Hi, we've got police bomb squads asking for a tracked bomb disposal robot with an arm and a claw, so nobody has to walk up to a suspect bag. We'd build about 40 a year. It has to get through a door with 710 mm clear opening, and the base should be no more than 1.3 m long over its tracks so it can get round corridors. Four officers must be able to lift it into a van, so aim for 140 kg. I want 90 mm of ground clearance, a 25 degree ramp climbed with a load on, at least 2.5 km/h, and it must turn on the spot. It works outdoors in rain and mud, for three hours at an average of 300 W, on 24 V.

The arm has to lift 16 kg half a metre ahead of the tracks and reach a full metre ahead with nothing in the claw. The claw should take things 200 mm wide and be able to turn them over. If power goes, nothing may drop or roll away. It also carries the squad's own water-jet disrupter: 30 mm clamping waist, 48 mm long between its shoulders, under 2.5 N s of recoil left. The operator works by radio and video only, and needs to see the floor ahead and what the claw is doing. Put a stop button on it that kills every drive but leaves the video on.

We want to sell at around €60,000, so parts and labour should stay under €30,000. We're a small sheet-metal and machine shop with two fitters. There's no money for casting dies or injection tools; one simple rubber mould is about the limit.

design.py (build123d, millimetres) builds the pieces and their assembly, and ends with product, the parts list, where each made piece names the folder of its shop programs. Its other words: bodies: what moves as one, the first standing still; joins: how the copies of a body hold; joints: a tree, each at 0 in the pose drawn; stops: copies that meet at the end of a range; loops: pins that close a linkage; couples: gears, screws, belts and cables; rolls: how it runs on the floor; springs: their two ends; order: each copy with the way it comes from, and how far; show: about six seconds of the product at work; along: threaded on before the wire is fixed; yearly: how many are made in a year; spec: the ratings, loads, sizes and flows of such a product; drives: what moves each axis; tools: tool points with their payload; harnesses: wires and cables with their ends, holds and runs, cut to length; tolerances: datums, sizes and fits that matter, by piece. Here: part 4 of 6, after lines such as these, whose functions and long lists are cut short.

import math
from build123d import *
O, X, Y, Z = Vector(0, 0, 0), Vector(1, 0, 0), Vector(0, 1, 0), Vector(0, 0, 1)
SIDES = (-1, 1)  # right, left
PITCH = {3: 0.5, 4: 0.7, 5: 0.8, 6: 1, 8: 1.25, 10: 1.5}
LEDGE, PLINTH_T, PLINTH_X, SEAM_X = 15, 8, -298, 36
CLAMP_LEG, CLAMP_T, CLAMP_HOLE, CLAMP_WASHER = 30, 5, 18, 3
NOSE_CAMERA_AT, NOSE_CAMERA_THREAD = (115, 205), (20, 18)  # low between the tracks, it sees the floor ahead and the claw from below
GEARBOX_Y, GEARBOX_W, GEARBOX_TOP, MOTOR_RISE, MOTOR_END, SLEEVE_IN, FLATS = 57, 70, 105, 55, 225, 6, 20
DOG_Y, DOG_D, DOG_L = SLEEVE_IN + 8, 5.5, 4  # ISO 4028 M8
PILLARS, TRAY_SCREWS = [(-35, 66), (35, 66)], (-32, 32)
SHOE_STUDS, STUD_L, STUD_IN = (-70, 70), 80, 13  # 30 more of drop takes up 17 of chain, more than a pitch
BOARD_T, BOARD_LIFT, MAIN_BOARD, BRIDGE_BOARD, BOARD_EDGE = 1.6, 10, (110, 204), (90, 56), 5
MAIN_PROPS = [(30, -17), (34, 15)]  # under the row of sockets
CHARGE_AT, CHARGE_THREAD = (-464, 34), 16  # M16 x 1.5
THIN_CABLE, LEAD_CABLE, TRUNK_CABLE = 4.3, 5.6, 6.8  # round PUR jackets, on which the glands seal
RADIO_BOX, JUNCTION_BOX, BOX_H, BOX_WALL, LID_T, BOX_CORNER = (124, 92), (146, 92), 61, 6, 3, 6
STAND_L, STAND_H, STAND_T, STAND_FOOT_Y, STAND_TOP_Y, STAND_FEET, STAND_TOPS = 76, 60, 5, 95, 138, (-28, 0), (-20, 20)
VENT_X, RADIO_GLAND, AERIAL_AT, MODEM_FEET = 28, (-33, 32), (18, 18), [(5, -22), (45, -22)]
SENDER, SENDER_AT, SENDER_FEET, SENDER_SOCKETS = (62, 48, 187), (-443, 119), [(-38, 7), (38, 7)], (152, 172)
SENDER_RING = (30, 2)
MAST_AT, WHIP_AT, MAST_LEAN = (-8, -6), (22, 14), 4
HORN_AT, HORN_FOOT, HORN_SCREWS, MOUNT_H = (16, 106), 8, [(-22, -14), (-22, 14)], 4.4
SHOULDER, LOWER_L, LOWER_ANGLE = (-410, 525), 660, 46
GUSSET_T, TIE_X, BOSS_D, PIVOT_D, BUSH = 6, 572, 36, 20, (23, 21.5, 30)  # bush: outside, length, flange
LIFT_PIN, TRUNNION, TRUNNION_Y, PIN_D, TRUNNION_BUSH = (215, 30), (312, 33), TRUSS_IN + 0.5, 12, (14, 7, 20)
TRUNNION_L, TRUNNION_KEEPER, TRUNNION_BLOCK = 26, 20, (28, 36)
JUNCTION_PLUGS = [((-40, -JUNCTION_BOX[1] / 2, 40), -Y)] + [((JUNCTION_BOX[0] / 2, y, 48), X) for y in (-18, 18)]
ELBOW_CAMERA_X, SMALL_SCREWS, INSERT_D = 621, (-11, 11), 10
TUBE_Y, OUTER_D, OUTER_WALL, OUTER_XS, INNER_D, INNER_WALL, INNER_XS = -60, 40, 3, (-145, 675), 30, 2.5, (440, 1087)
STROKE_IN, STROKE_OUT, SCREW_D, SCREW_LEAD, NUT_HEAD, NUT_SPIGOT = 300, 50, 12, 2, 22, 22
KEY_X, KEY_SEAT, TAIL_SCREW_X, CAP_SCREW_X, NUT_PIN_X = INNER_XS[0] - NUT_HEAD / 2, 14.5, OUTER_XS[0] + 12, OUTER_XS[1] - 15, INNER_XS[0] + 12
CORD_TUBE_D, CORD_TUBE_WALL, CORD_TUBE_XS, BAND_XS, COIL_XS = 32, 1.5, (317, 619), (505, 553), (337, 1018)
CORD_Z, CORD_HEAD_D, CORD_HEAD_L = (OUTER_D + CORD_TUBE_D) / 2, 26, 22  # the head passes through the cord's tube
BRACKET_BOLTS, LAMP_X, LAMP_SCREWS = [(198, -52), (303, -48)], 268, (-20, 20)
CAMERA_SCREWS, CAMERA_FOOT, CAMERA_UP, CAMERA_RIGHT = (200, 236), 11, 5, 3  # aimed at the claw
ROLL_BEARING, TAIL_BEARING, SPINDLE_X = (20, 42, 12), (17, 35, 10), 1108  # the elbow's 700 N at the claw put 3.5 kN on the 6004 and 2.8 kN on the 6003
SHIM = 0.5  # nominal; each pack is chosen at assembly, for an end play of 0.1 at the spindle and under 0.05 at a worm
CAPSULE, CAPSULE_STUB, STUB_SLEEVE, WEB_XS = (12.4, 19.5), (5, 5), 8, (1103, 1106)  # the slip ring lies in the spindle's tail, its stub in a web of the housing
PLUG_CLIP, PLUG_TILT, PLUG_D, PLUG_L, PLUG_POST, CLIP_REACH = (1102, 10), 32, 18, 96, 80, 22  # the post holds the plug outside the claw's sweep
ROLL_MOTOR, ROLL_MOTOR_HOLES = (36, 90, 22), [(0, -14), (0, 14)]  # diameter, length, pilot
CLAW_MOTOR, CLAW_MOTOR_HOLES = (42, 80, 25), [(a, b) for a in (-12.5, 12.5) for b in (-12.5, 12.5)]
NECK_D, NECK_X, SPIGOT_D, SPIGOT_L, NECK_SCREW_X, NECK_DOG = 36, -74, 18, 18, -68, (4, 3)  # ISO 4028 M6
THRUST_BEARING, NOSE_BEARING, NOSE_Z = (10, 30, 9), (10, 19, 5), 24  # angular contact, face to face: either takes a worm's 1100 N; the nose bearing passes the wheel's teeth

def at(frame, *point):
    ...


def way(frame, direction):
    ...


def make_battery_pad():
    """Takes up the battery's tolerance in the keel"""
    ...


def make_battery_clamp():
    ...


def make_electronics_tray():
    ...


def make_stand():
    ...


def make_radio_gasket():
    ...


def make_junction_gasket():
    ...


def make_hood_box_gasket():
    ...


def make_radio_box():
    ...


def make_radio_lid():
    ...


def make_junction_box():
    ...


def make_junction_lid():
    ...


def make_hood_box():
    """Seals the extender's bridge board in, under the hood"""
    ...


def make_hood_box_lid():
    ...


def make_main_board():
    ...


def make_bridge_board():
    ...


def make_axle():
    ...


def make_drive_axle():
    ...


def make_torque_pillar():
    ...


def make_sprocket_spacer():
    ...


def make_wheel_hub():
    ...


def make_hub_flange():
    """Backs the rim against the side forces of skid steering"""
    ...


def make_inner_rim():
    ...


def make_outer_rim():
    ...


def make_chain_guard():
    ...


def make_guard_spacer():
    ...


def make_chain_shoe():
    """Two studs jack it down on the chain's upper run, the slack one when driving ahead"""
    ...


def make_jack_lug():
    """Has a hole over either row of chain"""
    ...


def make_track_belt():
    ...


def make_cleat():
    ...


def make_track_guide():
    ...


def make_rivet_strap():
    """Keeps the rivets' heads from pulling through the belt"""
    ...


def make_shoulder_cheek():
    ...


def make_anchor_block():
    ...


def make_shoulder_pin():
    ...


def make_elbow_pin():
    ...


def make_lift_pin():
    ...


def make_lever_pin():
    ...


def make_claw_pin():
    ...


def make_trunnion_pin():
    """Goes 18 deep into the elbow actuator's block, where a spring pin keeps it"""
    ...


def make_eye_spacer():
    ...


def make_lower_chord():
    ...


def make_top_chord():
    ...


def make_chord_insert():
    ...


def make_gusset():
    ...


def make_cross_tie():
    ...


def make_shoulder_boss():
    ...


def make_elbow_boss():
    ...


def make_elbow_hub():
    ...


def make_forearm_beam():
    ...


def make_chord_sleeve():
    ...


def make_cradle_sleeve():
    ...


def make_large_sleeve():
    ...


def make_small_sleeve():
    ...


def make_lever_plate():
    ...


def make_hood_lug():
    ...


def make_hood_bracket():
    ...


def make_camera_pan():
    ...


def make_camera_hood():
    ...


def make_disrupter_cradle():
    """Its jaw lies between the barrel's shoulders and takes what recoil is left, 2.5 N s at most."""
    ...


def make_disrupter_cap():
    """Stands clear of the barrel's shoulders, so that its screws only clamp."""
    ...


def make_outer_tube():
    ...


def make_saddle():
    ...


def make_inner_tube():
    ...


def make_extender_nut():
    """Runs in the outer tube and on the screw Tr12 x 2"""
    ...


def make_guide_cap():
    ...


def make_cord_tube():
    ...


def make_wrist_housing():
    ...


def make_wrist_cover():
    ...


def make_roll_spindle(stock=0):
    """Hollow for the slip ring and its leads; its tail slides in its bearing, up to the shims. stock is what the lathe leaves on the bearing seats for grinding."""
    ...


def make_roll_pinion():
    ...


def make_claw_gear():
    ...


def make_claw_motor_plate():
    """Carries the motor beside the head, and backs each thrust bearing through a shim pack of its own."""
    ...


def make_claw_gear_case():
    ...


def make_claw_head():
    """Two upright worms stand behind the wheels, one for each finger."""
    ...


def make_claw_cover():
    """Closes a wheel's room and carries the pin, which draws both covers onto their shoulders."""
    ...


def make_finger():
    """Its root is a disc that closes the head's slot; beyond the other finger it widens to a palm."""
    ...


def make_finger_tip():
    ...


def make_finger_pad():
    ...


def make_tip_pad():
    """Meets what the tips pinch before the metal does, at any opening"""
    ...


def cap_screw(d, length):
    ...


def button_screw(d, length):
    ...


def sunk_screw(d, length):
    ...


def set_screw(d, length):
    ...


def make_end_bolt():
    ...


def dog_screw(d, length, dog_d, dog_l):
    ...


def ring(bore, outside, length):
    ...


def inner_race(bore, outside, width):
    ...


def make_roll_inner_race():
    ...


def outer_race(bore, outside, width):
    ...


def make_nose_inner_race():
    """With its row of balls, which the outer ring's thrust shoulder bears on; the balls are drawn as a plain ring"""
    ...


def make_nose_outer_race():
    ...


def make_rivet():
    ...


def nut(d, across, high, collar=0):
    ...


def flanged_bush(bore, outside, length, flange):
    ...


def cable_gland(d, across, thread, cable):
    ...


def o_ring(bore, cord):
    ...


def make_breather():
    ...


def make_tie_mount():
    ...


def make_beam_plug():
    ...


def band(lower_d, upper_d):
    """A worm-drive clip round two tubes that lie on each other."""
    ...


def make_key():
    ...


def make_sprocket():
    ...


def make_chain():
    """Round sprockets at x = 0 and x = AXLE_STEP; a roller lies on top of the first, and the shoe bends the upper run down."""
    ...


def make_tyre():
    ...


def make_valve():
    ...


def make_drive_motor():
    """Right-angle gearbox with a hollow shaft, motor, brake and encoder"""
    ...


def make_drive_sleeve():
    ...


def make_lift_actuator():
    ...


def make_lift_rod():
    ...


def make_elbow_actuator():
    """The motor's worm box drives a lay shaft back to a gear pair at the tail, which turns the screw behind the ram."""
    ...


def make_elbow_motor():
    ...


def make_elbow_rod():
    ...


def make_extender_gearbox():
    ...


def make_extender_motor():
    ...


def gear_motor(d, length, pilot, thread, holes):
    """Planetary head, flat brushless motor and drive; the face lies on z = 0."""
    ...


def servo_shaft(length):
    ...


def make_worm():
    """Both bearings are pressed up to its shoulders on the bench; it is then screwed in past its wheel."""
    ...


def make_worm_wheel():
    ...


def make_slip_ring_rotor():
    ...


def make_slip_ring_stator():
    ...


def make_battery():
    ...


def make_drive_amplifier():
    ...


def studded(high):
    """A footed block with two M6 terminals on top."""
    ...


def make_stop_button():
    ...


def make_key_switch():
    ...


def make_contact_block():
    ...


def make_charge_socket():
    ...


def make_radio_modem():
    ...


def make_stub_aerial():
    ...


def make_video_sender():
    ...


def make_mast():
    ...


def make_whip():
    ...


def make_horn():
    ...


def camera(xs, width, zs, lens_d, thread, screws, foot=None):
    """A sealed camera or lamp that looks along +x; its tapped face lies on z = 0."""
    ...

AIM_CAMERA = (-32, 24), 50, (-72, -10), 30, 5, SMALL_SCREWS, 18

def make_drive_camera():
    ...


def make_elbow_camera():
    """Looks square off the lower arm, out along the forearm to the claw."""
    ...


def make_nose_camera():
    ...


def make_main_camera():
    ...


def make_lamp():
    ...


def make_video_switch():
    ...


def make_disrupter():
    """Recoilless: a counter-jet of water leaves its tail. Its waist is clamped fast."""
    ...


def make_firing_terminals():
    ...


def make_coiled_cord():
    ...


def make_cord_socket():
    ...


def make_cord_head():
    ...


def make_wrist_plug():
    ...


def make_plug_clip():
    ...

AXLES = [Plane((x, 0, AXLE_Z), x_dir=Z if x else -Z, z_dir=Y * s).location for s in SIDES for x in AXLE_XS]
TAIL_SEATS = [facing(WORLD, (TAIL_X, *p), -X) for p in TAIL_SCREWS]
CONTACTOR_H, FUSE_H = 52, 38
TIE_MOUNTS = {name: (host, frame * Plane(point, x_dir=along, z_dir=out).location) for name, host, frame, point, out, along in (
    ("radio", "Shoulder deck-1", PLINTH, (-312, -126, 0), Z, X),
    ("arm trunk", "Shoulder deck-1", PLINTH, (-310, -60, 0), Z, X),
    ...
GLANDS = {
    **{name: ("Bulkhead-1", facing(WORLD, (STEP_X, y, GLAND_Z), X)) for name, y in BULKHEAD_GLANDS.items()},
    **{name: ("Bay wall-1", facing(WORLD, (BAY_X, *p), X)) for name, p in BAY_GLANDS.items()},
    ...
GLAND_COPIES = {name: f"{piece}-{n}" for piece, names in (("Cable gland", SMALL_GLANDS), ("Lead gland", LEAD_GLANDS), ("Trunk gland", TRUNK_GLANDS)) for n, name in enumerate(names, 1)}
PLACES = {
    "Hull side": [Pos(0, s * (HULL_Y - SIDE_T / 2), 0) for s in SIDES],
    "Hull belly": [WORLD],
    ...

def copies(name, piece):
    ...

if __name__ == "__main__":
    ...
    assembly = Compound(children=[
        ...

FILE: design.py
        *copies("Drive axle", make_drive_axle()),  # Drive axle
        *copies("Axle", make_axle()),  # Axle
        *copies("Axle key", make_key()),  # Axle key
        *copies("Sprocket", make_sprocket()),  # Sprocket
        *copies("Sprocket spacer", make_sprocket_spacer()),  # Sprocket spacer
        *copies("Chain", make_chain()),  # Chain
        *copies("Chain shoe", make_chain_shoe()),  # Chain shoe

        *copies("Jack lug", make_jack_lug()),  # Jack lug
        *copies("Jack stud", set_screw(8, STUD_L)),  # Jack stud
        *copies("Jack nut", nut(8, 13, 6.8)),  # Jack nut
        *copies("Chain guard", make_chain_guard()),  # Chain guard
        *copies("Guard spacer", make_guard_spacer()),  # Guard spacer
        *copies("Guard screw, thread lock", cap_screw(5, 60)),  # Guard screw, thread lock
        *copies("Wheel hub", make_wheel_hub()),  # Wheel hub
        *copies("Hub flange", make_hub_flange()),  # Hub flange
        *copies("Outer rim", make_outer_rim()),  # Outer rim
        *copies("Inner rim", make_inner_rim()),  # Inner rim
        *copies("Tyre", make_tyre()),  # Tyre
        *copies("Valve", make_valve()),  # Valve
        *copies("End washer", ring(10.5, 30, 2.5)),  # End washer
        *copies("End bolt, thread lock", make_end_bolt()),  # End bolt, thread lock
        *copies("Track belt", make_track_belt()),  # Track belt
        *copies("Cleat", make_cleat()),  # Cleat
        *copies("Track guide", make_track_guide()),  # Track guide
        *copies("Rivet strap", make_rivet_strap()),  # Rivet strap
        *copies("Track rivet", make_rivet()),  # Track rivet
        *copies("Drive motor", make_drive_motor()),  # Drive motor
        *copies("Drive motor output", make_drive_sleeve()),  # Drive motor output
        *copies("Drive set screw, thread lock", dog_screw(8, 20, DOG_D, DOG_L)),  # Drive set screw, thread lock
        *copies("Torque pillar", make_torque_pillar()),  # Torque pillar
        *copies("Pillar screw", cap_screw(8, 90)),  # Pillar screw
        *copies("Battery", make_battery()),  # Battery
        *copies("Battery pad", make_battery_pad()),  # Battery pad
        *copies("Battery clamp", make_battery_clamp()),  # Battery clamp
        *copies("Battery washer", ring(6.4, 17, CLAMP_WASHER)),  # Battery washer
        *copies("Battery screw, nylon patch", button_screw(6, 20)),  # Battery screw, nylon patch
        *copies("Electronics tray", make_electronics_tray()),  # Electronics tray
        *copies("Tray screw, thread lock", button_screw(6, 12)),  # Tray screw, thread lock
        *copies("Main board", make_main_board()),  # Main board
        *copies("Bridge board", make_bridge_board()),  # Bridge board
        *copies("Board spacer", ring(3.2, 6, BOARD_LIFT)),  # Board spacer
        *copies("Board screw, thread lock", cap_screw(3, 16)),  # Board screw, thread lock
        *copies("Drive amplifier", make_drive_amplifier()),  # Drive amplifier
        *copies("Contactor", studded(CONTACTOR_H)),  # Contactor
        *copies("Main fuse", studded(FUSE_H)),  # Main fuse
        *copies("Unit screw, thread lock", cap_screw(4, 8)),  # Unit screw, thread lock
        *copies("Emergency stop button", make_stop_button()),  # Emergency stop button
        *copies("Stop contacts", make_contact_block()),  # Stop contacts
        *copies("Key switch", make_key_switch()),  # Key switch
        *copies("Key contacts", make_contact_block()),  # Key contacts
        *copies("Arming switch", make_key_switch()),  # Arming switch
        *copies("Arming contacts", make_contact_block()),  # Arming contacts
        *copies("Charge socket", make_charge_socket()),  # Charge socket
        *copies("Cable gland", cable_gland(12, 15, 6, THIN_CABLE)),  # Cable gland
        *copies("Lead gland", cable_gland(12, 15, 6, LEAD_CABLE)),  # Lead gland
        *copies("Trunk gland", cable_gland(12, 15, 6, TRUNK_CABLE)),  # Trunk gland
        *copies("Gland nut", nut(12, 15, 3)),  # Gland nut
        *copies("Battery gland", cable_gland(16, 19, 8, 6.6)),  # Battery gland
        *copies("Battery gland nut", nut(16, 19, 3)),  # Battery gland nut
        *copies("Tie mount", make_tie_mount()),  # Tie mount
        *copies("Radio stand", make_stand()),  # Radio stand
        *copies("Camera stand", make_stand()),  # Camera stand
        *copies("Stand screw, thread lock", button_screw(5, 12)),  # Stand screw, thread lock
        *copies("Radio box", make_radio_box()),  # Radio box
        *copies("Radio lid", make_radio_lid()),  # Radio lid
        *copies("Radio gasket", make_radio_gasket()),  # Radio gasket
        *copies("Lid screw, thread lock", button_screw(4, 10)),  # Lid screw, thread lock
        *copies("Breather", make_breather()),  # Breather
        *copies("Breather nut", nut(6, 10, 3)),  # Breather nut
        *copies("Radio modem", make_radio_modem()),  # Radio modem
        *copies("Stub aerial", make_stub_aerial()),  # Stub aerial
        *copies("Video sender", make_video_sender()),  # Video sender
        *copies("Sender seal", o_ring(*SENDER_RING)),  # Sender seal
        *copies("Sender screw, thread lock", button_screw(5, 10)),  # Sender screw, thread lock
        *copies("Mast aerial", make_mast()),  # Mast aerial
        *copies("Whip aerial", make_whip()),  # Whip aerial
        *copies("Drive camera", make_drive_camera()),  # Drive camera
        *copies("Nose camera", make_nose_camera()),  # Nose camera
        *copies("Nose camera nut", nut(NOSE_CAMERA_THREAD[0], 24, 4)),  # Nose camera nut
        *copies("Horn", make_horn()),  # Horn
        *copies("Horn screw, nylon patch", button_screw(6, 16)),  # Horn screw, nylon patch
        *copies("Shoulder cheek", make_shoulder_cheek()),  # Shoulder cheek
        *copies("Cheek screw, thread lock", cap_screw(8, 25)),  # Cheek screw, thread lock
        *copies("Anchor block", make_anchor_block()),  # Anchor block
        *copies("Anchor screw, thread lock", cap_screw(8, 30)),  # Anchor screw, thread lock
        *copies("Shoulder pin", make_shoulder_pin()),  # Shoulder pin
        *copies("Elbow pin", make_elbow_pin()),  # Elbow pin
        *copies("Lift pin", make_lift_pin()),  # Lift pin
        *copies("Lever pin", make_lever_pin()),  # Lever pin
        *copies("Claw pin", make_claw_pin()),  # Claw pin
        *copies("Pin washer", ring(6.4, 18, 1.6)),  # Pin washer
        *copies("Pin screw, thread lock", button_screw(6, 12)),  # Pin screw, thread lock
        *copies("Lift actuator", make_lift_actuator()),  # Lift actuator
        *copies("Lift rod", make_lift_rod()),  # Lift rod
        *copies("Eye spacer", make_eye_spacer()),  # Eye spacer
        *copies("Lower chord", make_lower_chord()),  # Lower chord
        *copies("Top chord", make_top_chord()),  # Top chord
        *copies("Chord sleeve", make_chord_sleeve()),  # Chord sleeve
        *copies("Chord insert", make_chord_insert()),  # Chord insert
        *copies("Gusset", make_gusset()),  # Gusset
        *copies("Cross tie", make_cross_tie()),  # Cross tie
        *copies("Shoulder boss", make_shoulder_boss()),  # Shoulder boss
        *copies("Elbow boss", make_elbow_boss()),  # Elbow boss
        *copies("Pivot bush", flanged_bush(PIVOT_D, *BUSH)),  # Pivot bush
        *copies("Trunnion bush", flanged_bush(PIN_D, *TRUNNION_BUSH)),  # Trunnion bush
        *copies("Junction box", make_junction_box()),  # Junction box
        *copies("Junction lid", make_junction_lid()),  # Junction lid
        *copies("Junction gasket", make_junction_gasket()),  # Junction gasket
        *copies("Junction screw, thread lock", button_screw(5, 16)),  # Junction screw, thread lock
        *copies("Elbow camera", make_elbow_camera()),  # Elbow camera
        *copies("Elbow camera screw", button_screw(5, 35)),  # Elbow camera screw
        *copies("Elbow actuator", make_elbow_actuator()),  # Elbow actuator
        *copies("Elbow motor", make_elbow_motor()),  # Elbow motor
        *copies("Elbow rod", make_elbow_rod()),  # Elbow rod
        *copies("Trunnion pin", make_trunnion_pin()),  # Trunnion pin
        *copies("Trunnion keeper", ring(2.4, 4, TRUNNION_BLOCK[1])),  # Trunnion keeper
        *copies("Forearm beam", make_forearm_beam()),  # Forearm beam
        *copies("Cradle sleeve", make_cradle_sleeve()),  # Cradle sleeve
        *copies("Large sleeve", make_large_sleeve()),  # Large sleeve
        *copies("Small sleeve", make_small_sleeve()),  # Small sleeve
        *copies("Lever plate", make_lever_plate()),  # Lever plate
        *copies("Elbow hub", make_elbow_hub()),  # Elbow hub
        *copies("Hood lug", make_hood_lug()),  # Hood lug
        *copies("Beam plug", make_beam_plug()),  # Beam plug
        *copies("Hood bracket", make_hood_bracket()),  # Hood bracket
        *copies("Bracket screw", button_screw(8, 20)),  # Bracket screw
        *copies("Bracket nut", nut(8, 13, 6.8, 2.4)),  # Bracket nut
        *copies("Camera pan", make_camera_pan()),  # Camera pan
        *copies("Camera hood", make_camera_hood()),  # Camera hood
        *copies("Hood screw, thread lock", button_screw(4, 6)),  # Hood screw, thread lock
        *copies("Hood box", make_hood_box()),  # Hood box
        *copies("Hood box lid", make_hood_box_lid()),  # Hood box lid
        *copies("Hood box gasket", make_hood_box_gasket()),  # Hood box gasket
        *copies("Hood box screw, thread lock", button_screw(5, 12)),  # Hood box screw, thread lock
        *copies("Main camera", make_main_camera()),  # Main camera
        *copies("Camera screw, thread lock", button_screw(6, 16)),  # Camera screw, thread lock
        *copies("Lamp", make_lamp()),  # Lamp
        *copies("Lamp screw, thread lock", button_screw(5, 10)),  # Lamp screw, thread lock
        *copies("Video switch", make_video_switch()),  # Video switch
        *copies("Aiming camera", camera(*AIM_CAMERA)),  # Aiming camera
        *copies("Beam screw", cap_screw(5, 50)),  # Beam screw
        *copies("Disrupter cradle", make_disrupter_cradle()),  # Disrupter cradle
        *copies("Disrupter cap", make_disrupter_cap()),  # Disrupter cap
        *copies("Disrupter", make_disrupter()),  # Disrupter
        *copies("Firing terminals", make_firing_terminals()),  # Firing terminals
        *copies("Terminal screw, nylon patch", cap_screw(4, 16)),  # Terminal screw, nylon patch
        *copies("Cradle screw", cap_screw(10, 55)),  # Cradle screw
        *copies("Disrupter screw, nylon patch", cap_screw(6, 35)),  # Disrupter screw, nylon patch
        *copies("Outer tube", make_outer_tube()),  # Outer tube
        *copies("Saddle", make_saddle()),  # Saddle
        *copies("Saddle screw", button_screw(8, 50)),  # Saddle screw
        *copies("Extender gearbox", make_extender_gearbox()),  # Extender gearbox
        *copies("Extender motor", make_extender_motor()),  # Extender motor
        *copies("Lead screw", ring(0, SCREW_D, 680)),  # Lead screw
        *copies("Tail screw, thread lock", button_screw(5, 10)),  # Tail screw, thread lock
        *copies("Guide cap", make_guide_cap()),  # Guide cap
        *copies("Guide cap screw, thread lock", button_screw(3, 6)),  # Guide cap screw, thread lock
        *copies("Inner tube", make_inner_tube()),  # Inner tube
        *copies("Extender nut", make_extender_nut()),  # Extender nut
        *copies("Nut pin", ring(3, 5, 8)),  # Nut pin
        *copies("Key screw, thread lock", cap_screw(6, 8)),  # Key screw, thread lock
        *copies("Cord tube", make_cord_tube()),  # Cord tube
        *copies("Hose clip", band(OUTER_D, CORD_TUBE_D)),  # Hose clip
        *copies("Coiled cord", make_coiled_cord()),  # Coiled cord
        *copies("Cord socket", make_cord_socket()),  # Cord socket
        *copies("Cord head", make_cord_head()),  # Cord head
        *copies("Cord clip", band(INNER_D, CORD_HEAD_D)),  # Cord clip
        *copies("Wrist housing", make_wrist_housing()),  # Wrist housing
        *copies("Cross bolt, thread lock", cap_screw(6, 45)),  # Cross bolt, thread lock
        *copies("Wrist cover", make_wrist_cover()),  # Wrist cover
        *copies("Cover dowel", ring(1.8, 3, 16)),  # Cover dowel
        *copies("Cover screw, thread lock", cap_screw(4, 16)),  # Cover screw, thread lock
        *copies("Roll motor", gear_motor(*ROLL_MOTOR, 3, ROLL_MOTOR_HOLES)),  # Roll motor
        *copies("Roll motor shaft", servo_shaft(22)),  # Roll motor shaft
        *copies("Motor screw, thread lock", cap_screw(3, 8)),  # Motor screw, thread lock
        *copies("Roll pinion", make_roll_pinion()),  # Roll pinion
        *copies("Gear set screw, thread lock", set_screw(3, 4)),  # Gear set screw, thread lock
        *copies("Roll spindle", make_roll_spindle()),  # Roll spindle
        *copies("Roll bearing outer ring", outer_race(*ROLL_BEARING)),  # Roll bearing outer ring
        *copies("Roll bearing inner ring", make_roll_inner_race()),  # Roll bearing inner ring
        *copies("Tail bearing outer ring", outer_race(*TAIL_BEARING)),  # Tail bearing outer ring
        *copies("Tail bearing inner ring", inner_race(*TAIL_BEARING)),  # Tail bearing inner ring
        *copies("Spindle shim", ring(TAIL_BEARING[0], 22, SHIM)),  # Spindle shim
        *copies("Slip ring stator", make_slip_ring_stator()),  # Slip ring stator
        *copies("Slip ring rotor", make_slip_ring_rotor()),  # Slip ring rotor
        *copies("Slip ring sleeve", ring(CAPSULE_STUB[0] - 0.2, STUB_SLEEVE + 0.2, WEB_XS[1] - WEB_XS[0])),  # Slip ring sleeve
        *copies("Plug post", ring(6.3, 14, PLUG_POST)),  # Plug post
        *copies("Plug clip", make_plug_clip()),  # Plug clip
        *copies("Plug screw, thread lock", cap_screw(6, 90)),  # Plug screw, thread lock
        *copies("Wrist connector", make_wrist_plug()),  # Wrist connector
        *copies("Claw head", make_claw_head()),  # Claw head
        *copies("Claw cover", make_claw_cover()),  # Claw cover
        *copies("Neck set screw, thread lock", dog_screw(6, 12, *NECK_DOG)),  # Neck set screw, thread lock
        *copies("Claw motor plate", make_claw_motor_plate()),  # Claw motor plate
        *copies("Plate screw, thread lock", sunk_screw(4, 12)),  # Plate screw, thread lock
        *copies("Claw gear case", make_claw_gear_case()),  # Claw gear case
        *copies("Case screw", cap_screw(3, 20)),  # Case screw
        *copies("Claw motor", gear_motor(*CLAW_MOTOR, 4, CLAW_MOTOR_HOLES)),  # Claw motor
        *copies("Claw motor shaft", servo_shaft(18)),  # Claw motor shaft
        *copies("Claw gear", make_claw_gear()),  # Claw gear
        *copies("Upper worm", make_worm()),  # Upper worm
        *copies("Lower worm", make_worm()),  # Lower worm
        *copies("Upper worm wheel", make_worm_wheel()),  # Upper worm wheel
        *copies("Lower worm wheel", make_worm_wheel()),  # Lower worm wheel
        *copies("Worm shim", ring(22, THRUST_BEARING[1], SHIM)),  # Worm shim
        *copies("Thrust bearing outer ring", outer_race(*THRUST_BEARING)),  # Thrust bearing outer ring
        *copies("Thrust bearing inner ring", inner_race(*THRUST_BEARING)),  # Thrust bearing inner ring
        *copies("Nose bearing outer ring", make_nose_outer_race()),  # Nose bearing outer ring
        *copies("Nose bearing inner ring", make_nose_inner_race()),  # Nose bearing inner ring
        *copies("Finger", make_finger()),  # Finger
        *copies("Finger dowel", ring(3, 5, 20)),  # Finger dowel
        *copies("Finger tip", make_finger_tip()),  # Finger tip
        *copies("Finger pad", make_finger_pad()),  # Finger pad
        *copies("Tip pad", make_tip_pad()),  # Tip pad
        *copies("Tip screw, thread lock", button_screw(4, 25)),  # Tip screw, thread lock
    ])


# The product

SHEET, ALLOY, STRONG, ACETAL = "aluminium 5052-H32", "aluminium 6061-T6", "aluminium 7075-T6", "acetal (POM)"
STEEL, TURNING, SPRINGY = "structural steel S355", "free-cutting steel 11SMnPb30", "stainless spring steel 301"
SHAFTING = "alloy steel 42CrMo4"  # bought quenched and tempered
FOAM = "foam"  # closed-cell EPDM sponge with an adhesive back
RUBBER = "rubber NR"
BELTING, CARCASS = "rubber NR", "EP 250/2"  # conveyor belting; its two polyester plies stretch 0.3% under the rated pull, and its ends meet in a hot-vulcanised finger splice
LAMINATE = "FR4"
LINED = "mild steel strip with sintered bronze and PTFE lining"
PALE, WHITE, BLACK, DARK = "#c4c8c9 paint", "#e6ecee paint", "black paint", "black anodised"
DRIVE_UNIT = "right-angle hollow-shaft gear motor 24 V 500 W, 63:1, 48 rpm, 90 N m, with spring brake 4 N m and encoder"
LIFT_UNIT = "electric linear actuator 24 V 6 A, 3500 N, 14 mm/s, stroke 360, self-locking, IP66, with bushed eyes, end switches and potentiometer"
ELBOW_UNIT = "trunnion-mounted electric linear actuator 24 V 6 A, 6000 N, 9 mm/s, stroke 300, self-locking, with bushed eyes, end switches and potentiometer"
EXTENDER_UNIT = "flat worm gear motor 24 V 90 W, 600 rpm, 1.2 N m, with lead screw Tr12x2, geared end switches and potentiometer"
ROLL_UNIT = "brushless planetary gear motor 36 x 90, 24 V 15 W, 139:1, 24 rpm, 3.2 N m, with spring brake, absolute encoder and RS-485 drive"
CLAW_UNIT = "brushless planetary gear motor 42 x 80, 24 V 45 W, 46:1, 72 rpm, 4 N m, with absolute encoder and RS-485 drive"
WORM_UNIT = "worm reducer set, module 2, 32:1, right hand, self-locking"  # a matched worm and throated wheel, cut to these sizes by a gear maker; the claw head is their housing
THRUST_UNIT, NOSE_UNIT = "angular contact ball bearing 7200 B, 10 x 30 x 9", "angular contact ball bearing 71800 AC, 10 x 19 x 5"
RING_UNIT = "capsule slip ring 12.4 x 19.5, 12 ways of 2 A, with leads"  # four ways for each pole of the supply, two for each wire of the bus
CORD_UNIT = "coiled PUR cord 2 x 0.75 mm2 and a screened twisted pair, with moulded ends, 380 to 750 long"
STOP_UNIT = "emergency stop button 22 mm, 40 mm head, twist release, 1 NC, for panels to 8"
KEY_UNIT = "panel key switch 22 mm, 2 positions, maintained, 1 NO, 10 A, for panels to 8"
ARMING_UNIT = "panel key switch 22 mm, keyed apart, key free only when off, 1 NO, 10 A, for panels to 8"


def made(folder, material, finish):
    return {"folder": folder, "material": material, "finish": finish}


def bought(name, material, finish, grams, threads=None):
    return {"bought": name, "material": material, "finish": finish, "grams": grams} | ({"threads": threads} if threads else {})


def tapped(d, mouths, direction, depth):
    return [{"male": False, "d": d, "pitch": PITCH[d], "from": mouth, "to": Vector(mouth) + direction * depth} for mouth in mouths]


def stud(d, length):
    return [{"male": True, "d": d, "pitch": PITCH[d], "from": O, "to": -Z * length}]


def panel_thread(male, length):
    return [{"male": male, "d": 22, "pitch": 1, "from": O, "to": -Z * length}]


def fine_thread(male, d, start, end):
    return [{"male": male, "d": d, "pitch": 1.5, "from": Z * start, "to": Z * end}]


def some(name, *numbers):
    return [f"{name}-{n}" for n in numbers]


def every(*names):
    return [f"{name}-{n + 1}" for name in names for n in range(len(PLACES[name]))]


def share(name, k, parts):
    """The k-th of so many equal shares of a piece's copies, counted from 0."""
    count = len(PLACES[name]) // parts
    return every(name)[k * count:(k + 1) * count]


def board_share(name, k):
    """The spacers or screws of the k-th board; the main board, the first, has its props too."""
    return every(name)[4 * k:4 * k + 4] + (every(name)[-len(MAIN_PROPS):] if k == 0 else [])


def mounts_on(*hosts):
    return [f"Tie mount-{n}" for n, (host, _) in enumerate(TIE_MOUNTS.values(), 1) if host.startswith(hosts)]


def glands_in(*hosts):
    return [GLAND_COPIES[name] for name, (host, _) in GLANDS.items() if host.startswith(hosts)]


def place_of(copy):
    name, _, number = copy.rpartition("-")
    return PLACES[name][int(number) - 1]


def pairs(first, second, how):
    """Joins each copy of first to its equal share of second."""
    return [[first[k * len(first) // len(second)], copy, how] for k, copy in enumerate(second)]


def put(names, direction=None, travel=60):
    names = [names] if isinstance(names, str) else names
    return {"put": names} | ({"from": direction, "travel": travel} if direction is not None else {})


def axially(names, travel=30, sense=1):
    """Steps that bring copies in along their own z, one step for each direction."""
    steps = {}
    for copy in names:
        steps.setdefault(tuple(round(v, 5) + 0 for v in way(place_of(copy), Z * sense)), []).append(copy)
    return [put(group, direction, travel) for direction, group in steps.items()]


def group(name, *steps):
    return {"group": name, "steps": list(steps)}


def bearing(name, number):
    return [f"{name} bearing outer ring-{number}", f"{name} bearing inner ring-{number}"]


def hinge(name, on, moves, frame, axis, limits=None):
    return {"name": name, "type": "hinge", "on": on, "moves": moves, "at": frame.position, "axis": way(frame, axis)} | ({"range": limits} if limits else {})


def slide(name, on, moves, frame, limits):
    return hinge(name, on, moves, frame, X, limits) | {"type": "slide"}


PIECES = {
    "Hull side": made("hull_side", SHEET, PALE),
    "Hull belly": made("hull_belly", SHEET, PALE),
    "Keel": made("keel", SHEET, PALE),
    "Bulkhead": made("bulkhead", SHEET, PALE),
    "Bay wall": made("bay_wall", SHEET, PALE),
    "Trough": made("trough", SHEET, PALE),
    "Rear ledge": made("rear_ledge", ALLOY, PALE),
    "Middle ledge": made("middle_ledge", ALLOY, PALE),
    "Front ledge": made("front_ledge", ALLOY, PALE),
    "Cross ledge": made("cross_ledge", ALLOY, PALE),
    "Trough ledge": made("trough_ledge", ALLOY, PALE),
    "Hatch lug": made("hatch_lug", ALLOY, PALE),
    "Drain valve": bought("snap-in duckbill drain valve for a hole of 12", "rubber EPDM", "black rubber", 2),
    "Shoulder deck": made("shoulder_deck", ALLOY, PALE),
    "Rear hatch": made("rear_hatch", SHEET, PALE),
    "Rear gasket": made("rear_gasket", FOAM, "black rubber"),
    "Tail hatch": made("tail_hatch", SHEET, PALE),
    "Tail gasket": made("tail_gasket", FOAM, "black rubber"),
    "Gap ring": bought("aluminium spacer 6.3 x 10 x 2", "aluminium", "aluminium", 0.3),
    "Clinch nut": {"bought": "CLINCH M6"},
    "Tail hatch screw, thread lock": {"bought": "ISO7380 M6x12"},
    "Middle deck": made("middle_deck", SHEET, PALE),
    "Battery hatch": made("battery_hatch", SHEET, PALE),
    "Deck screw, thread lock": {"bought": "ISO4762 M6x20"},
    "Hatch screw, thread lock": {"bought": "ISO7380 M6x16"},
    "Ledge screw, thread lock": {"bought": "ISO7380 M5x16"},
    "Blanking screw, thread lock": {"bought": "ISO7380 M4x6"},
    "Corner cover": made("corner_cover", SHEET, PALE),
    "Corner screw, thread lock": {"bought": "ISO7380 M4x8"},
    "Rail": made("rail", STEEL, BLACK),
    "Right rail post": made("right_rail_post", STEEL, BLACK),
    "Left rail post": made("left_rail_post", STEEL, BLACK),
    "Rail lug": made("rail_lug", STEEL, BLACK),
    "Rail plug": bought("ribbed round tube plug 22 x 1.5", "rubber EPDM", "black rubber", 3),
    "Post screw": {"bought": "ISO4762 M5x8"},
    "Lug screw": {"bought": "ISO4762 M6x40"},
    "Axle housing": made("axle_housing", ALLOY, "aluminium"),
    "Housing screw, thread lock": {"bought": "ISO7380 M6x16"},
    "Axle bearing outer ring": {"bought": "BEARING 6205"},
    "Axle bearing inner ring": {"bought": "BEARING 6205"},
    "Bearing spacer": made("bearing_spacer", ALLOY, "aluminium"),
    "Axle seal": bought("radial shaft seal 32 x 52 x 6", "rubber NBR", "black rubber", 14),
    "Drive axle": made("drive_axle", SHAFTING, "zinc steel"),
    "Axle": made("axle", SHAFTING, "zinc steel"),
    "Axle key": bought("parallel key DIN 6885 A 8 x 7 x 125", "steel C45", "steel", 54),
    "Sprocket": bought("hubbed chain wheel for 08B-1, 19 teeth, bored 25 and keyed, without set screws", "steel C45", "steel", 355),
    "Sprocket spacer": made("sprocket_spacer", ALLOY, "aluminium"),
    "Chain": bought("roller chain 08B-1, 79 links and a connecting link", "steel", "grey steel", 710),
    "Chain shoe": made("chain_shoe", ACETAL, "black plastic"),
    "Jack lug": made("jack_lug", ALLOY, PALE),
    "Jack stud": bought("socket set screw DIN 913 M8 x 80", "steel", "zinc steel", 25, stud(8, STUD_L)),
    "Jack nut": {"bought": "ISO4032 M8"},
    "Chain guard": made("chain_guard", SHEET, "grey paint"),
    "Guard spacer": made("guard_spacer", ALLOY, "aluminium"),
    "Guard screw, thread lock": {"bought": "ISO4762 M5x60"},
    "Wheel hub": made("wheel_hub", STEEL, WHITE),
    "Hub flange": made("hub_flange", STEEL, WHITE),
    "Outer rim": made("outer_rim", "steel DC01", WHITE),
    "Inner rim": made("inner_rim", "steel DC01", WHITE),
    "Tyre": bought("tubeless pneumatic tyre 4.10-6, ribbed, 4 ply, 160 kg", "rubber", "black rubber", 1400),
    "Valve": bought("snap-in tyre valve TR412", "rubber EPDM", "black rubber", 9),
    "End washer": bought("large washer ISO 7093 M10", "steel", "blackened steel", 12),
    "End bolt, thread lock": {"bought": "ISO4017 M10x20"},
    "Track belt": made("track_belt", BELTING, "black rubber"),
    "Cleat": made("cleat", RUBBER, "black rubber"),
    "Track guide": made("track_guide", SPRINGY, "stainless steel"),
    "Rivet strap": made("rivet_strap", STEEL, "blackened steel"),
    "Track rivet": {"bought": "RIVET 6x12"},
    "Drive motor": bought(DRIVE_UNIT, "steel and aluminium", "dark grey paint", 6500, [t for s in SIDES for t in tapped(8, [(a, s * GEARBOX_W / 2, b) for a, b in PILLARS], Y * -s, 20)] + tapped(6, [(a, 0, GEARBOX_TOP) for a in TRAY_SCREWS], -Z, 12)),
    "Drive motor output": bought(DRIVE_UNIT, "steel", "steel", 500, tapped(8, [(23, 0, DOG_Y)], -X, 13)),
    "Drive set screw, thread lock": bought("dog-point set screw DIN 915 M8 x 20", "steel", "blackened steel", 5, stud(8, 20 - DOG_L)),
    "Torque pillar": made("torque_pillar", ALLOY, "aluminium"),
    "Pillar screw": {"bought": "ISO4762 M8x90"},
    "Battery": bought("watertight lithium iron phosphate battery 12.8 V 50 Ah, 100 A, 150 A for 10 s, for two in series, front terminals M6", "lithium iron phosphate cells and ABS", "dark grey plastic", 6500),
    "Battery pad": made("battery_pad", FOAM, "black rubber"),
    "Battery clamp": made("battery_clamp", ALLOY, "aluminium"),
    "Battery washer": bought("thick washer DIN 7349 M6", "stainless steel", "stainless steel", 4.6),
    "Battery screw, nylon patch": {"bought": "ISO7380 M6x20"},
    "Electronics tray": made("electronics_tray", SHEET, "aluminium"),
    "Tray screw, thread lock": {"bought": "ISO7380 M6x12"},
    "Main board": made("main_board", LAMINATE, "green plastic"),
    "Bridge board": made("bridge_board", LAMINATE, "green plastic"),
    "Board spacer": bought("aluminium spacer 3.2 x 6 x 10", "aluminium", "aluminium", 0.6),
    "Board screw, thread lock": {"bought": "ISO4762 M3x16"},
    "Drive amplifier": bought("dual dc motor amplifier 24 V, 2 x 30 A, 60 A peak, serial input", "aluminium", BLACK, 520),
    "Contactor": bought("dc contactor, poles of 100 A and 40 A, coil 24 V 4 W", "copper and PBT", "black plastic", 190),
    "Main fuse": bought("fuse block 32 V with links of 60 A, 30 A, 10 A and 10 A, terminals M6", "copper and PBT", "black plastic", 70),
    "Unit screw, thread lock": {"bought": "ISO4762 M4x8"},
    "Emergency stop button": bought(STOP_UNIT, "PA6", "red plastic", 35, panel_thread(True, PLINTH_T + 14)),
    "Stop contacts": bought(STOP_UNIT, "PA6", "black plastic", 30, panel_thread(False, 15)),
    "Key switch": bought(KEY_UNIT, "zinc", "black plastic", 50, panel_thread(True, PLINTH_T + 14)),
    "Key contacts": bought(KEY_UNIT, "PA6", "black plastic", 30, panel_thread(False, 15)),
    "Arming switch": bought(ARMING_UNIT, "zinc", "black plastic", 50, panel_thread(True, PLINTH_T + 14)),
    "Arming contacts": bought(ARMING_UNIT, "PA6", "black plastic", 30, panel_thread(False, 15)),
    "Charge socket": bought("sealed M12 power panel socket, 12 A, front mount M16 x 1.5, with leads and cap", "brass", "nickel", 30, fine_thread(True, CHARGE_THREAD, 0, -10)),
    "Cable gland": bought("cable gland M12 x 1.5 for cables of 2 to 5", "PA6", "black plastic", 4, fine_thread(True, 12, 0, -6)),
    "Lead gland": bought("cable gland M12 x 1.5 for cables of 3 to 6.5", "PA6", "black plastic", 4, fine_thread(True, 12, 0, -6)),
    "Trunk gland": bought("cable gland M12 x 1.5 for cables of 4.5 to 7", "PA6", "black plastic", 4, fine_thread(True, 12, 0, -6)),
    "Gland nut": bought("gland lock nut M12 x 1.5", "brass", "nickel", 2, fine_thread(False, 12, 0, 3)),
    "Battery gland": bought("cable gland M16 x 1.5 for cables of 5 to 10", "PA6", "black plastic", 7, fine_thread(True, 16, 0, -8)),
    "Battery gland nut": bought("gland lock nut M16 x 1.5", "brass", "nickel", 3, fine_thread(False, 16, 0, 3)),
    "Tie mount": bought("cable tie mount 19 x 16, with acrylic foam adhesive", "PA6", "black plastic", 1),
    "Radio stand": made("stand", SHEET, PALE),
    "Camera stand": made("stand", SHEET, BLACK),
    "Stand screw, thread lock": {"bought": "ISO7380 M5x12"},
    "Radio box": made("radio_box", ALLOY, PALE),
    "Radio lid": made("radio_lid", SHEET, PALE),
    "Radio gasket": made("radio_gasket", FOAM, "black rubber"),
    "Lid screw, thread lock": {"bought": "ISO7380 M4x10"},
    "Breather": bought("membrane breather M6, IP67", "stainless steel", "stainless steel", 4, stud(6, 7)),
    "Breather nut": {"bought": "ISO4035 M6"},
    "Radio modem": bought("radio modem 12 V 2 W with loudspeaker output and aerial socket", "aluminium", "aluminium", 140, tapped(6, [(RADIO_BOX[0] / 2 - BOX_WALL - 0.5, AERIAL_AT[0], AERIAL_AT[1] - BOX_WALL)], -X, 9.5)),
    "Stub aerial": bought("hinged rubber aerial, 240 long", "TPE", "black rubber", 35, stud(6, 14)),
    "Video sender": bought("sealed video transmitter 12 V 8 W, four inputs with camera supply, sound input and RS-485 loop-through", "aluminium", BLACK, 750, tapped(10, [(*MAST_AT, SENDER[2])], -Z, 14) + tapped(6, [(*WHIP_AT, SENDER[2])], -Z, 12)),
    "Sender seal": {"bought": "ORING 30x2"},
    "Sender screw, thread lock": {"bought": "ISO7380 M5x10"},
    "Mast aerial": bought("collinear aerial on a barrel spring, 420 long", "stainless steel", "stainless steel", 380, stud(10, 12)),
    "Whip aerial": bought("whip aerial, 400 long", "stainless steel", "grey steel", 45, stud(6, 10)),
    "Drive camera": bought("sealed wide-angle colour camera 12 V 2 W with microphone", "aluminium", BLACK, 420, tapped(5, [X * a for a in STAND_TOPS], Z, 13)),
    "Nose camera": bought("sealed flush-mount wide-angle colour camera 12 V 1 W, M20 x 1.5", "aluminium", BLACK, 35, fine_thread(True, NOSE_CAMERA_THREAD[0], 0, -NOSE_CAMERA_THREAD[1])),
    "Nose camera nut": bought("serrated lock nut M20 x 1.5", "brass", "nickel", 6, fine_thread(False, NOSE_CAMERA_THREAD[0], 0, 4)),
    "Horn": bought("horn loudspeaker 8 ohm 10 W, 108 across, with a sleeved foot", "ABS", "#39424e plastic", 450),
    "Horn screw, nylon patch": {"bought": "ISO7380 M6x16"},
    "Shoulder cheek": made("shoulder_cheek", ALLOY, DARK),
    "Cheek screw, thread lock": {"bought": "ISO4762 M8x25"},
    "Anchor block": made("anchor_block", STRONG, "aluminium"),
    "Anchor screw, thread lock": {"bought": "ISO4762 M8x30"},
    "Shoulder pin": made("shoulder_pin", SHAFTING, "nickel"),
    "Elbow pin": made("elbow_pin", SHAFTING, "nickel"),
    "Lift pin": made("lift_pin", SHAFTING, "nickel"),
    "Lever pin": made("lever_pin", SHAFTING, "nickel"),
    "Claw pin": made("claw_pin", SHAFTING, "nickel"),
    "Pin washer": bought("large washer ISO 7093 M6", "stainless steel", "stainless steel", 3),
    "Pin screw, thread lock": {"bought": "ISO7380 M6x12"},
    "Lift actuator": bought(LIFT_UNIT, "aluminium and steel", BLACK, 2000),
    "Lift rod": bought(LIFT_UNIT, "steel C45", "chrome", 850),
    "Eye spacer": made("eye_spacer", ACETAL, "black plastic"),
    "Lower chord": made("lower_chord", STEEL, BLACK),
    "Top chord": made("top_chord", STEEL, BLACK),
    "Chord sleeve": made("chord_sleeve", STEEL, BLACK),
    "Chord insert": made("chord_insert", STEEL, BLACK),
    "Gusset": made("gusset", STEEL, BLACK),
    "Cross tie": made("cross_tie", STEEL, BLACK),
    "Shoulder boss": made("shoulder_boss", STEEL, BLACK),
    "Elbow boss": made("elbow_boss", STEEL, BLACK),
    "Pivot bush": bought("flanged composite bush 20 x 23 x 21.5, flange 30", LINED, "tin-plated steel", 19),
    "Trunnion bush": bought("flanged composite bush 12 x 14 x 7, flange 20", LINED, "tin-plated steel", 3.4),
    "Junction box": made("junction_box", ALLOY, PALE),
    "Junction lid": made("junction_lid", SHEET, PALE),
    "Junction gasket": made("junction_gasket", FOAM, "black rubber"),
    "Junction screw, thread lock": {"bought": "ISO7380 M5x16"},
    "Elbow camera": bought("sealed miniature wide-angle colour camera 12 V 1 W", "aluminium", BLACK, 90, tapped(5, [X * a for a in SMALL_SCREWS], -Z, 13)),
    "Elbow camera screw": {"bought": "ISO7380 M5x35"},
    "Elbow actuator": bought(ELBOW_UNIT, "aluminium and steel", "zinc steel", 1500),
    "Elbow motor": bought(ELBOW_UNIT, "steel", "#a39560 paint", 650),
    "Elbow rod": bought(ELBOW_UNIT, "steel C45", "chrome", 650),
    "Trunnion pin": made("trunnion_pin", SHAFTING, "nickel"),
    "Trunnion keeper": bought("slotted spring pin ISO 8752 4 x 36", "spring steel", "blackened steel", 2.2),
    "Forearm beam": made("forearm_beam", STEEL, BLACK),
    "Cradle sleeve": made("cradle_sleeve", STEEL, BLACK),
    "Large sleeve": made("large_sleeve", STEEL, BLACK),
    "Small sleeve": made("small_sleeve", STEEL, BLACK),
    "Lever plate": made("lever_plate", STEEL, BLACK),
    "Elbow hub": made("elbow_hub", STEEL, BLACK),
    "Hood lug": made("hood_lug", STEEL, BLACK),
    "Beam plug": bought("ribbed square tube plug 40 x 40 x 2", "rubber EPDM", "black rubber", 7),
    "Hood bracket": made("hood_bracket", SHEET, BLACK),
    "Bracket screw": {"bought": "ISO7380 M8x20"},
    "Bracket nut": {"bought": "ISO7040 M8"},
    "Camera pan": made("camera_pan", SHEET, PALE),
    "Camera hood": made("camera_hood", SHEET, PALE),
    "Hood screw, thread lock": {"bought": "ISO7380 M4x6"},
    "Hood box": made("hood_box", ALLOY, PALE),
    "Hood box lid": made("hood_box_lid", SHEET, PALE),
    "Hood box gasket": made("hood_box_gasket", FOAM, "black rubber"),
    "Hood box screw, thread lock": {"bought": "ISO7380 M5x12"},
    "Main camera": bought("sealed zoom colour camera 12 V 5 W on a swivel foot, with RS-485 control and a switched lamp output", "aluminium", BLACK, 520, tapped(6, [X * a for a in CAMERA_SCREWS], Z, 13)),
    "Camera screw, thread lock": {"bought": "ISO7380 M6x16"},
    "Lamp": bought("sealed LED work lamp 12 V 6 W", "aluminium", BLACK, 260, tapped(5, [X * a for a in LAMP_SCREWS], Z, 13)),
    "Lamp screw, thread lock": {"bought": "ISO7380 M5x10"},
    "Video switch": bought("sealed two-way video switch 12 V with RS-485 loop-through, M8 sockets", "aluminium", BLACK, 90, tapped(5, [X * a for a in SMALL_SCREWS], -Z, 13)),
    "Aiming camera": bought("sealed colour camera 12 V 2 W", "aluminium", BLACK, 180, tapped(5, [X * a for a in SMALL_SCREWS], -Z, 13)),
    "Beam screw": {"bought": "ISO4762 M5x50"},
    "Disrupter cradle": made("disrupter_cradle", ALLOY, DARK),
    "Disrupter cap": made("disrupter_cap", ALLOY, DARK),
    "Disrupter": bought("recoilless water-jet disrupter, clamping waist 30, residual recoil under 2.5 N s", "stainless steel", "stainless steel", 1100),
    "Firing terminals": bought("pair of insulated spring terminals on a sealed base, 10 A, with leads", "PA6", "red plastic", 14),
    "Terminal screw, nylon patch": {"bought": "ISO4762 M4x16"},
    "Cradle screw": {"bought": "ISO4762 M10x55"},
    "Disrupter screw, nylon patch": {"bought": "ISO4762 M6x35"},
    "Outer tube": made("outer_tube", ALLOY, BLACK),
    "Saddle": made("saddle", ALLOY, BLACK),
    "Saddle screw": {"bought": "ISO7380 M8x50"},
    "Extender gearbox": bought(EXTENDER_UNIT, "aluminium", "aluminium", 520, [t for s in SIDES for t in tapped(5, [(TAIL_SCREW_X - OUTER_XS[0], 0, s * (OUTER_D / 2 - OUTER_WALL))], Z * -s, 9)]),
    "Extender motor": bought(EXTENDER_UNIT, "steel", "#a39560 paint", 750),
    "Lead screw": bought(EXTENDER_UNIT, "steel C45", "steel", 520, [{"male": True, "d": SCREW_D, "pitch": SCREW_LEAD, "from": Z * 62, "to": Z * 680}]),
    "Tail screw, thread lock": {"bought": "ISO7380 M5x10"},
    "Guide cap": made("guide_cap", ACETAL, "black plastic"),
    "Guide cap screw, thread lock": {"bought": "ISO7380 M3x6"},
    "Inner tube": made("inner_tube", SHAFTING, "blackened steel"),
    "Extender nut": made("extender_nut", "phosphor bronze", "bronze"),
    "Nut pin": bought("slotted spring pin ISO 8752 5 x 8", "spring steel", "blackened steel", 0.8),
    "Key screw, thread lock": {"bought": "ISO4762 M6x8"},
    "Cord tube": made("cord_tube", ALLOY, BLACK),
    "Hose clip": dict(bought("worm-drive hose clip 50 to 70, band 9", "stainless steel", "stainless steel", 18), flexible=True),
    "Coiled cord": bought(CORD_UNIT, "TPU", "black rubber", 140),
    "Cord socket": bought(CORD_UNIT, "TPU", "grey plastic", 20),
    "Cord head": bought(CORD_UNIT, "TPU", "black rubber", 14),
    "Cord clip": dict(bought("worm-drive hose clip 32 to 50, band 9", "stainless steel", "blackened steel", 15), flexible=True),
    "Wrist housing": made("wrist_housing", ALLOY, DARK),
    "Cross bolt, thread lock": {"bought": "ISO4762 M6x45"},
    "Wrist cover": made("wrist_cover", ALLOY, DARK),
    "Cover dowel": bought("slotted spring pin ISO 8752 3 x 16", "spring steel", "blackened steel", 0.6),
    "Cover screw, thread lock": {"bought": "ISO4762 M4x16"},
    "Roll motor": bought(ROLL_UNIT, "steel", BLACK, 400, tapped(3, [(*p, 0) for p in ROLL_MOTOR_HOLES], -Z, 6)),
    "Roll motor shaft": bought(ROLL_UNIT, "steel", "steel", 10),

    "Motor screw, thread lock": {"bought": "ISO4762 M3x8"},
    "Roll pinion": made("roll_pinion", SHAFTING, "blackened steel"),
    "Gear set screw, thread lock": {"bought": "ISO4026 M3x4"},
    "Roll spindle": made("roll_spindle", SHAFTING, "blackened steel"),
    "Roll bearing outer ring": {"bought": "BEARING 6004"},
    "Roll bearing inner ring": {"bought": "BEARING 6004"},
    "Tail bearing outer ring": {"bought": "BEARING 6003"},
    "Tail bearing inner ring": {"bought": "BEARING 6003"},
    "Spindle shim": bought("shim rings 17 x 22, chosen from 0.1 to 0.9", "steel", "steel", 0.6),
    "Slip ring stator": bought(RING_UNIT, "PBT", "black plastic", 4),
    "Slip ring rotor": bought(RING_UNIT, "PBT", "black plastic", 5),
    "Slip ring sleeve": bought("rubber sleeve 4.8 x 8.2 x 3", "rubber NBR", "black rubber", 0.1),
    "Plug post": bought("aluminium spacer 6.3 x 14 x 80", "aluminium", BLACK, 27),
    "Plug clip": bought("connector mounting clip, 18 across, M6", "steel", "zinc steel", 9),
    "Plug screw, thread lock": {"bought": "ISO4762 M6x90"},
    "Wrist connector": bought("inline circular connector pair, 4 poles, 10 A, IP67", "brass", "nickel", 70),
    "Claw head": made("claw_head", STRONG, DARK),
    "Claw cover": made("claw_cover", STRONG, DARK),
    "Neck set screw, thread lock": bought("dog-point set screw DIN 915 M6 x 12", "steel", "blackened steel", 1.6, stud(6, 12 - NECK_DOG[1])),
    "Claw motor plate": made("claw_motor_plate", STRONG, DARK),
    "Plate screw, thread lock": {"bought": "ISO10642 M4x12"},
    "Claw gear case": made("claw_gear_case", STRONG, DARK),
    "Case screw": {"bought": "ISO4762 M3x20"},
    "Claw motor": bought(CLAW_UNIT, "steel", BLACK, 520, tapped(4, [(*p, 0) for p in CLAW_MOTOR_HOLES], -Z, 8)),
    "Claw motor shaft": bought(CLAW_UNIT, "steel", "steel", 8),
    "Claw gear": made("claw_gear", SHAFTING, "blackened steel"),
    "Upper worm": bought(WORM_UNIT, "steel C45", "steel", 160),
    "Lower worm": bought(WORM_UNIT, "steel C45", "steel", 160),
    "Upper worm wheel": bought(WORM_UNIT, "phosphor bronze", "bronze", 430),
    "Lower worm wheel": bought(WORM_UNIT, "phosphor bronze", "bronze", 430),
    "Worm shim": bought("shim rings DIN 988 22 x 30, chosen from 0.2 to 0.9 in steps of 0.05", "steel", "steel", 1.3),
    "Thrust bearing outer ring": bought(THRUST_UNIT, "bearing steel 100Cr6", "steel", 20),
    "Thrust bearing inner ring": bought(THRUST_UNIT, "bearing steel 100Cr6", "steel", 10),
    "Nose bearing outer ring": bought(NOSE_UNIT, "bearing steel 100Cr6", "steel", 3.5),
    "Nose bearing inner ring": bought(NOSE_UNIT, "bearing steel 100Cr6", "steel", 2),
    "Finger": made("finger", STRONG, DARK),
    "Finger dowel": bought("slotted spring pin ISO 8752 5 x 20", "spring steel", "blackened steel", 2),
    "Finger tip": made("finger_tip", STRONG, "aluminium"),
    "Finger pad": made("finger_pad", RUBBER, "black rubber"),
    "Tip pad": made("tip_pad", RUBBER, "grey rubber"),
    "Tip screw, thread lock": {"bought": "ISO7380 M4x25"},
}

HANDS = ("right", "left")
WHEEL_NAMES = [f"{hand} {place}" for hand in HANDS for place in ("drive", "middle wheel", "front wheel")]
END_BOLT, PIN_SCREW = "End bolt, thread lock", "Pin screw, thread lock"
TAIL_NUTS, BATTERY_NUTS, HORN_NUTS = every("Clinch nut")[:len(TAIL_SEATS)], every("Clinch nut")[len(TAIL_SEATS):-len(HORN_SCREWS)], every("Clinch nut")[-len(HORN_SCREWS):]
HUB_SPACERS = every("Sprocket spacer")[-len(AXLES):]
SHAFTS = ["Drive axle-1", "Axle-1", "Axle-2", "Drive axle-2", "Axle-3", "Axle-4"]
SLID_RINGS = [f"Axle bearing inner ring-{2 * SHAFTS.index(shaft) + 1}" for shaft in every("Drive axle")]
STACKS = [stack for n in (0, 1) for stack in ([f"Sprocket-{4 * n + 1}", f"Sprocket spacer-{2 * n + 1}"], some("Sprocket", 4 * n + 2, 4 * n + 3), [f"Sprocket spacer-{2 * n + 2}", f"Sprocket-{4 * n + 4}"])]
INBOARD = [ends for n in (0, 1) for ends in ([f"Drive motor output-{n + 1}", f"Drive set screw, thread lock-{n + 1}"], *[[f"End washer-{k}", f"{END_BOLT}-{k}"] for k in (2 * n + 7, 2 * n + 8)])]

BODIES = {
    "hull": every("Hull belly", "Hull side"),
    **{name: [SHAFTS[k], *STACKS[k], HUB_SPACERS[k], *INBOARD[k], *share("Axle bearing inner ring", k, 6),
              *[f"{piece}-{k + 1}" for piece in ("Bearing spacer", "Axle key", "Wheel hub", "Hub flange", "Outer rim", "Inner rim", "Tyre", "Valve", "End washer", END_BOLT)]] for k, name in enumerate(WHEEL_NAMES)},
    "lower arm": every("Lower chord", "Top chord", "Chord sleeve", "Chord insert", "Gusset", "Trunnion bush", "Cross tie", "Shoulder boss", "Elbow boss", "Elbow pin", "Eye spacer", "Junction box", "Junction gasket", "Junction lid", "Junction screw, thread lock", "Elbow camera", "Elbow camera screw")
    + ["Pivot bush-1", "Pivot bush-2", "Lift pin-2", "Pin washer-2", f"{PIN_SCREW}-2", "End washer-12", f"{END_BOLT}-12", "Bridge board-3"] + every("Blanking screw, thread lock")[-len(JUNCTION_PLUGS):]
    + board_share("Board spacer", 3) + board_share("Board screw, thread lock", 3) + share("Lid screw, thread lock", 1, 3) + glands_in("Junction box") + mounts_on("Cross tie", "Top chord", "Lower chord"),
    **{f"{hand} lift {part}": [f"Lift {part}-{k + 1}"] for k, hand in enumerate(HANDS) for part in ("actuator", "rod")},
    "elbow actuator": every("Elbow actuator", "Elbow motor", "Trunnion pin", "Trunnion keeper"),
    "elbow rod": ["Elbow rod-1"],
    "forearm": every("Forearm beam", "Cradle sleeve", "Large sleeve", "Small sleeve", "Lever plate", "Elbow hub", "Hood lug", "Beam plug", "Lever pin", "Hood bracket", "Bracket screw", "Bracket nut", "Camera pan", "Camera hood", "Hood screw, thread lock", "Main camera", "Camera screw, thread lock", "Lamp", "Lamp screw, thread lock",
                     "Video switch", "Aiming camera", "Beam screw", "Disrupter cradle", "Disrupter cap", "Disrupter", "Cradle screw", "Disrupter screw, nylon patch", "Outer tube", "Saddle", "Saddle screw",
                     "Hood box", "Hood box lid", "Hood box gasket", "Hood box screw, thread lock", "Firing terminals", "Terminal screw, nylon patch",
                     "Extender gearbox", "Extender motor", "Tail screw, thread lock", "Guide cap", "Guide cap screw, thread lock", "Cord tube", "Hose clip", "Coiled cord", "Cord socket")
    + ["Pivot bush-3", "Pivot bush-4", "Pin washer-3", f"{PIN_SCREW}-3", "Bridge board-4"] + board_share("Board spacer", 4) + board_share("Board screw, thread lock", 4)
    + share("Lid screw, thread lock", 2, 3) + glands_in("Hood box") + mounts_on("Forearm beam", "Camera pan"),
    "lead screw": ["Lead screw-1"],
    "extender": every("Inner tube", "Extender nut", "Nut pin", "Key screw, thread lock", "Cord head", "Cord clip", "Wrist housing", "Cross bolt, thread lock", "Wrist cover", "Cover dowel", "Cover screw, thread lock", "Roll motor",
                      "Roll bearing outer ring", "Tail bearing outer ring", "Slip ring stator", "Slip ring sleeve", "Plug post", "Plug clip", "Plug screw, thread lock", "Wrist connector", "Motor screw, thread lock") + glands_in("Wrist housing"),
    "roll pinion": ["Roll motor shaft-1", "Roll pinion-1", "Gear set screw, thread lock-1"],
    "claw": every("Roll spindle", "Roll bearing inner ring", "Tail bearing inner ring", "Spindle shim", "Slip ring rotor", "Claw head", "Claw cover", "Neck set screw, thread lock", "Claw motor plate", "Plate screw, thread lock", "Claw gear case", "Case screw", "Claw motor",
                  "Worm shim", "Thrust bearing outer ring", "Nose bearing outer ring", "Claw pin") + ["Pin washer-4", f"{PIN_SCREW}-4"],
    "claw pinion": ["Claw motor shaft-1", "Claw gear-1", "Gear set screw, thread lock-2"],
    **{f"{level} worm": [f"{level.title()} worm-1", f"Claw gear-{k + 2}", f"Gear set screw, thread lock-{k + 3}", f"Thrust bearing inner ring-{k + 1}", f"Nose bearing inner ring-{k + 1}"] for k, level in enumerate(("upper", "lower"))},
    **{f"{level} finger": [f"{level.title()} worm wheel-1"] + [copy for name in ("Finger", "Finger dowel", "Finger pad", "Finger tip", "Tip pad", "Tip screw, thread lock") for copy in share(name, k, 2)] for k, level in enumerate(("upper", "lower"))},
}

# The lift actuators are anchored in the hull, so the arm has no turret: the robot slews on its tracks.
# The actuators' end switches bound these ranges; within them the forearm can reach the hull and the ground.
# The main board stops forearm and claw short of the hull, by the potentiometers.
SHOULDER_RANGE, ELBOW_RANGE = (-LOWER_ANGLE, 110 - LOWER_ANGLE), (-45, 65)


def stroke(foot, head, link, limits):
    """How far an actuator runs in and out as the link that carries its head turns through limits."""
    return [(at(link * Rot(0, -angle, 0) * link.inverse(), head) - foot).length - (head - foot).length for angle in limits]
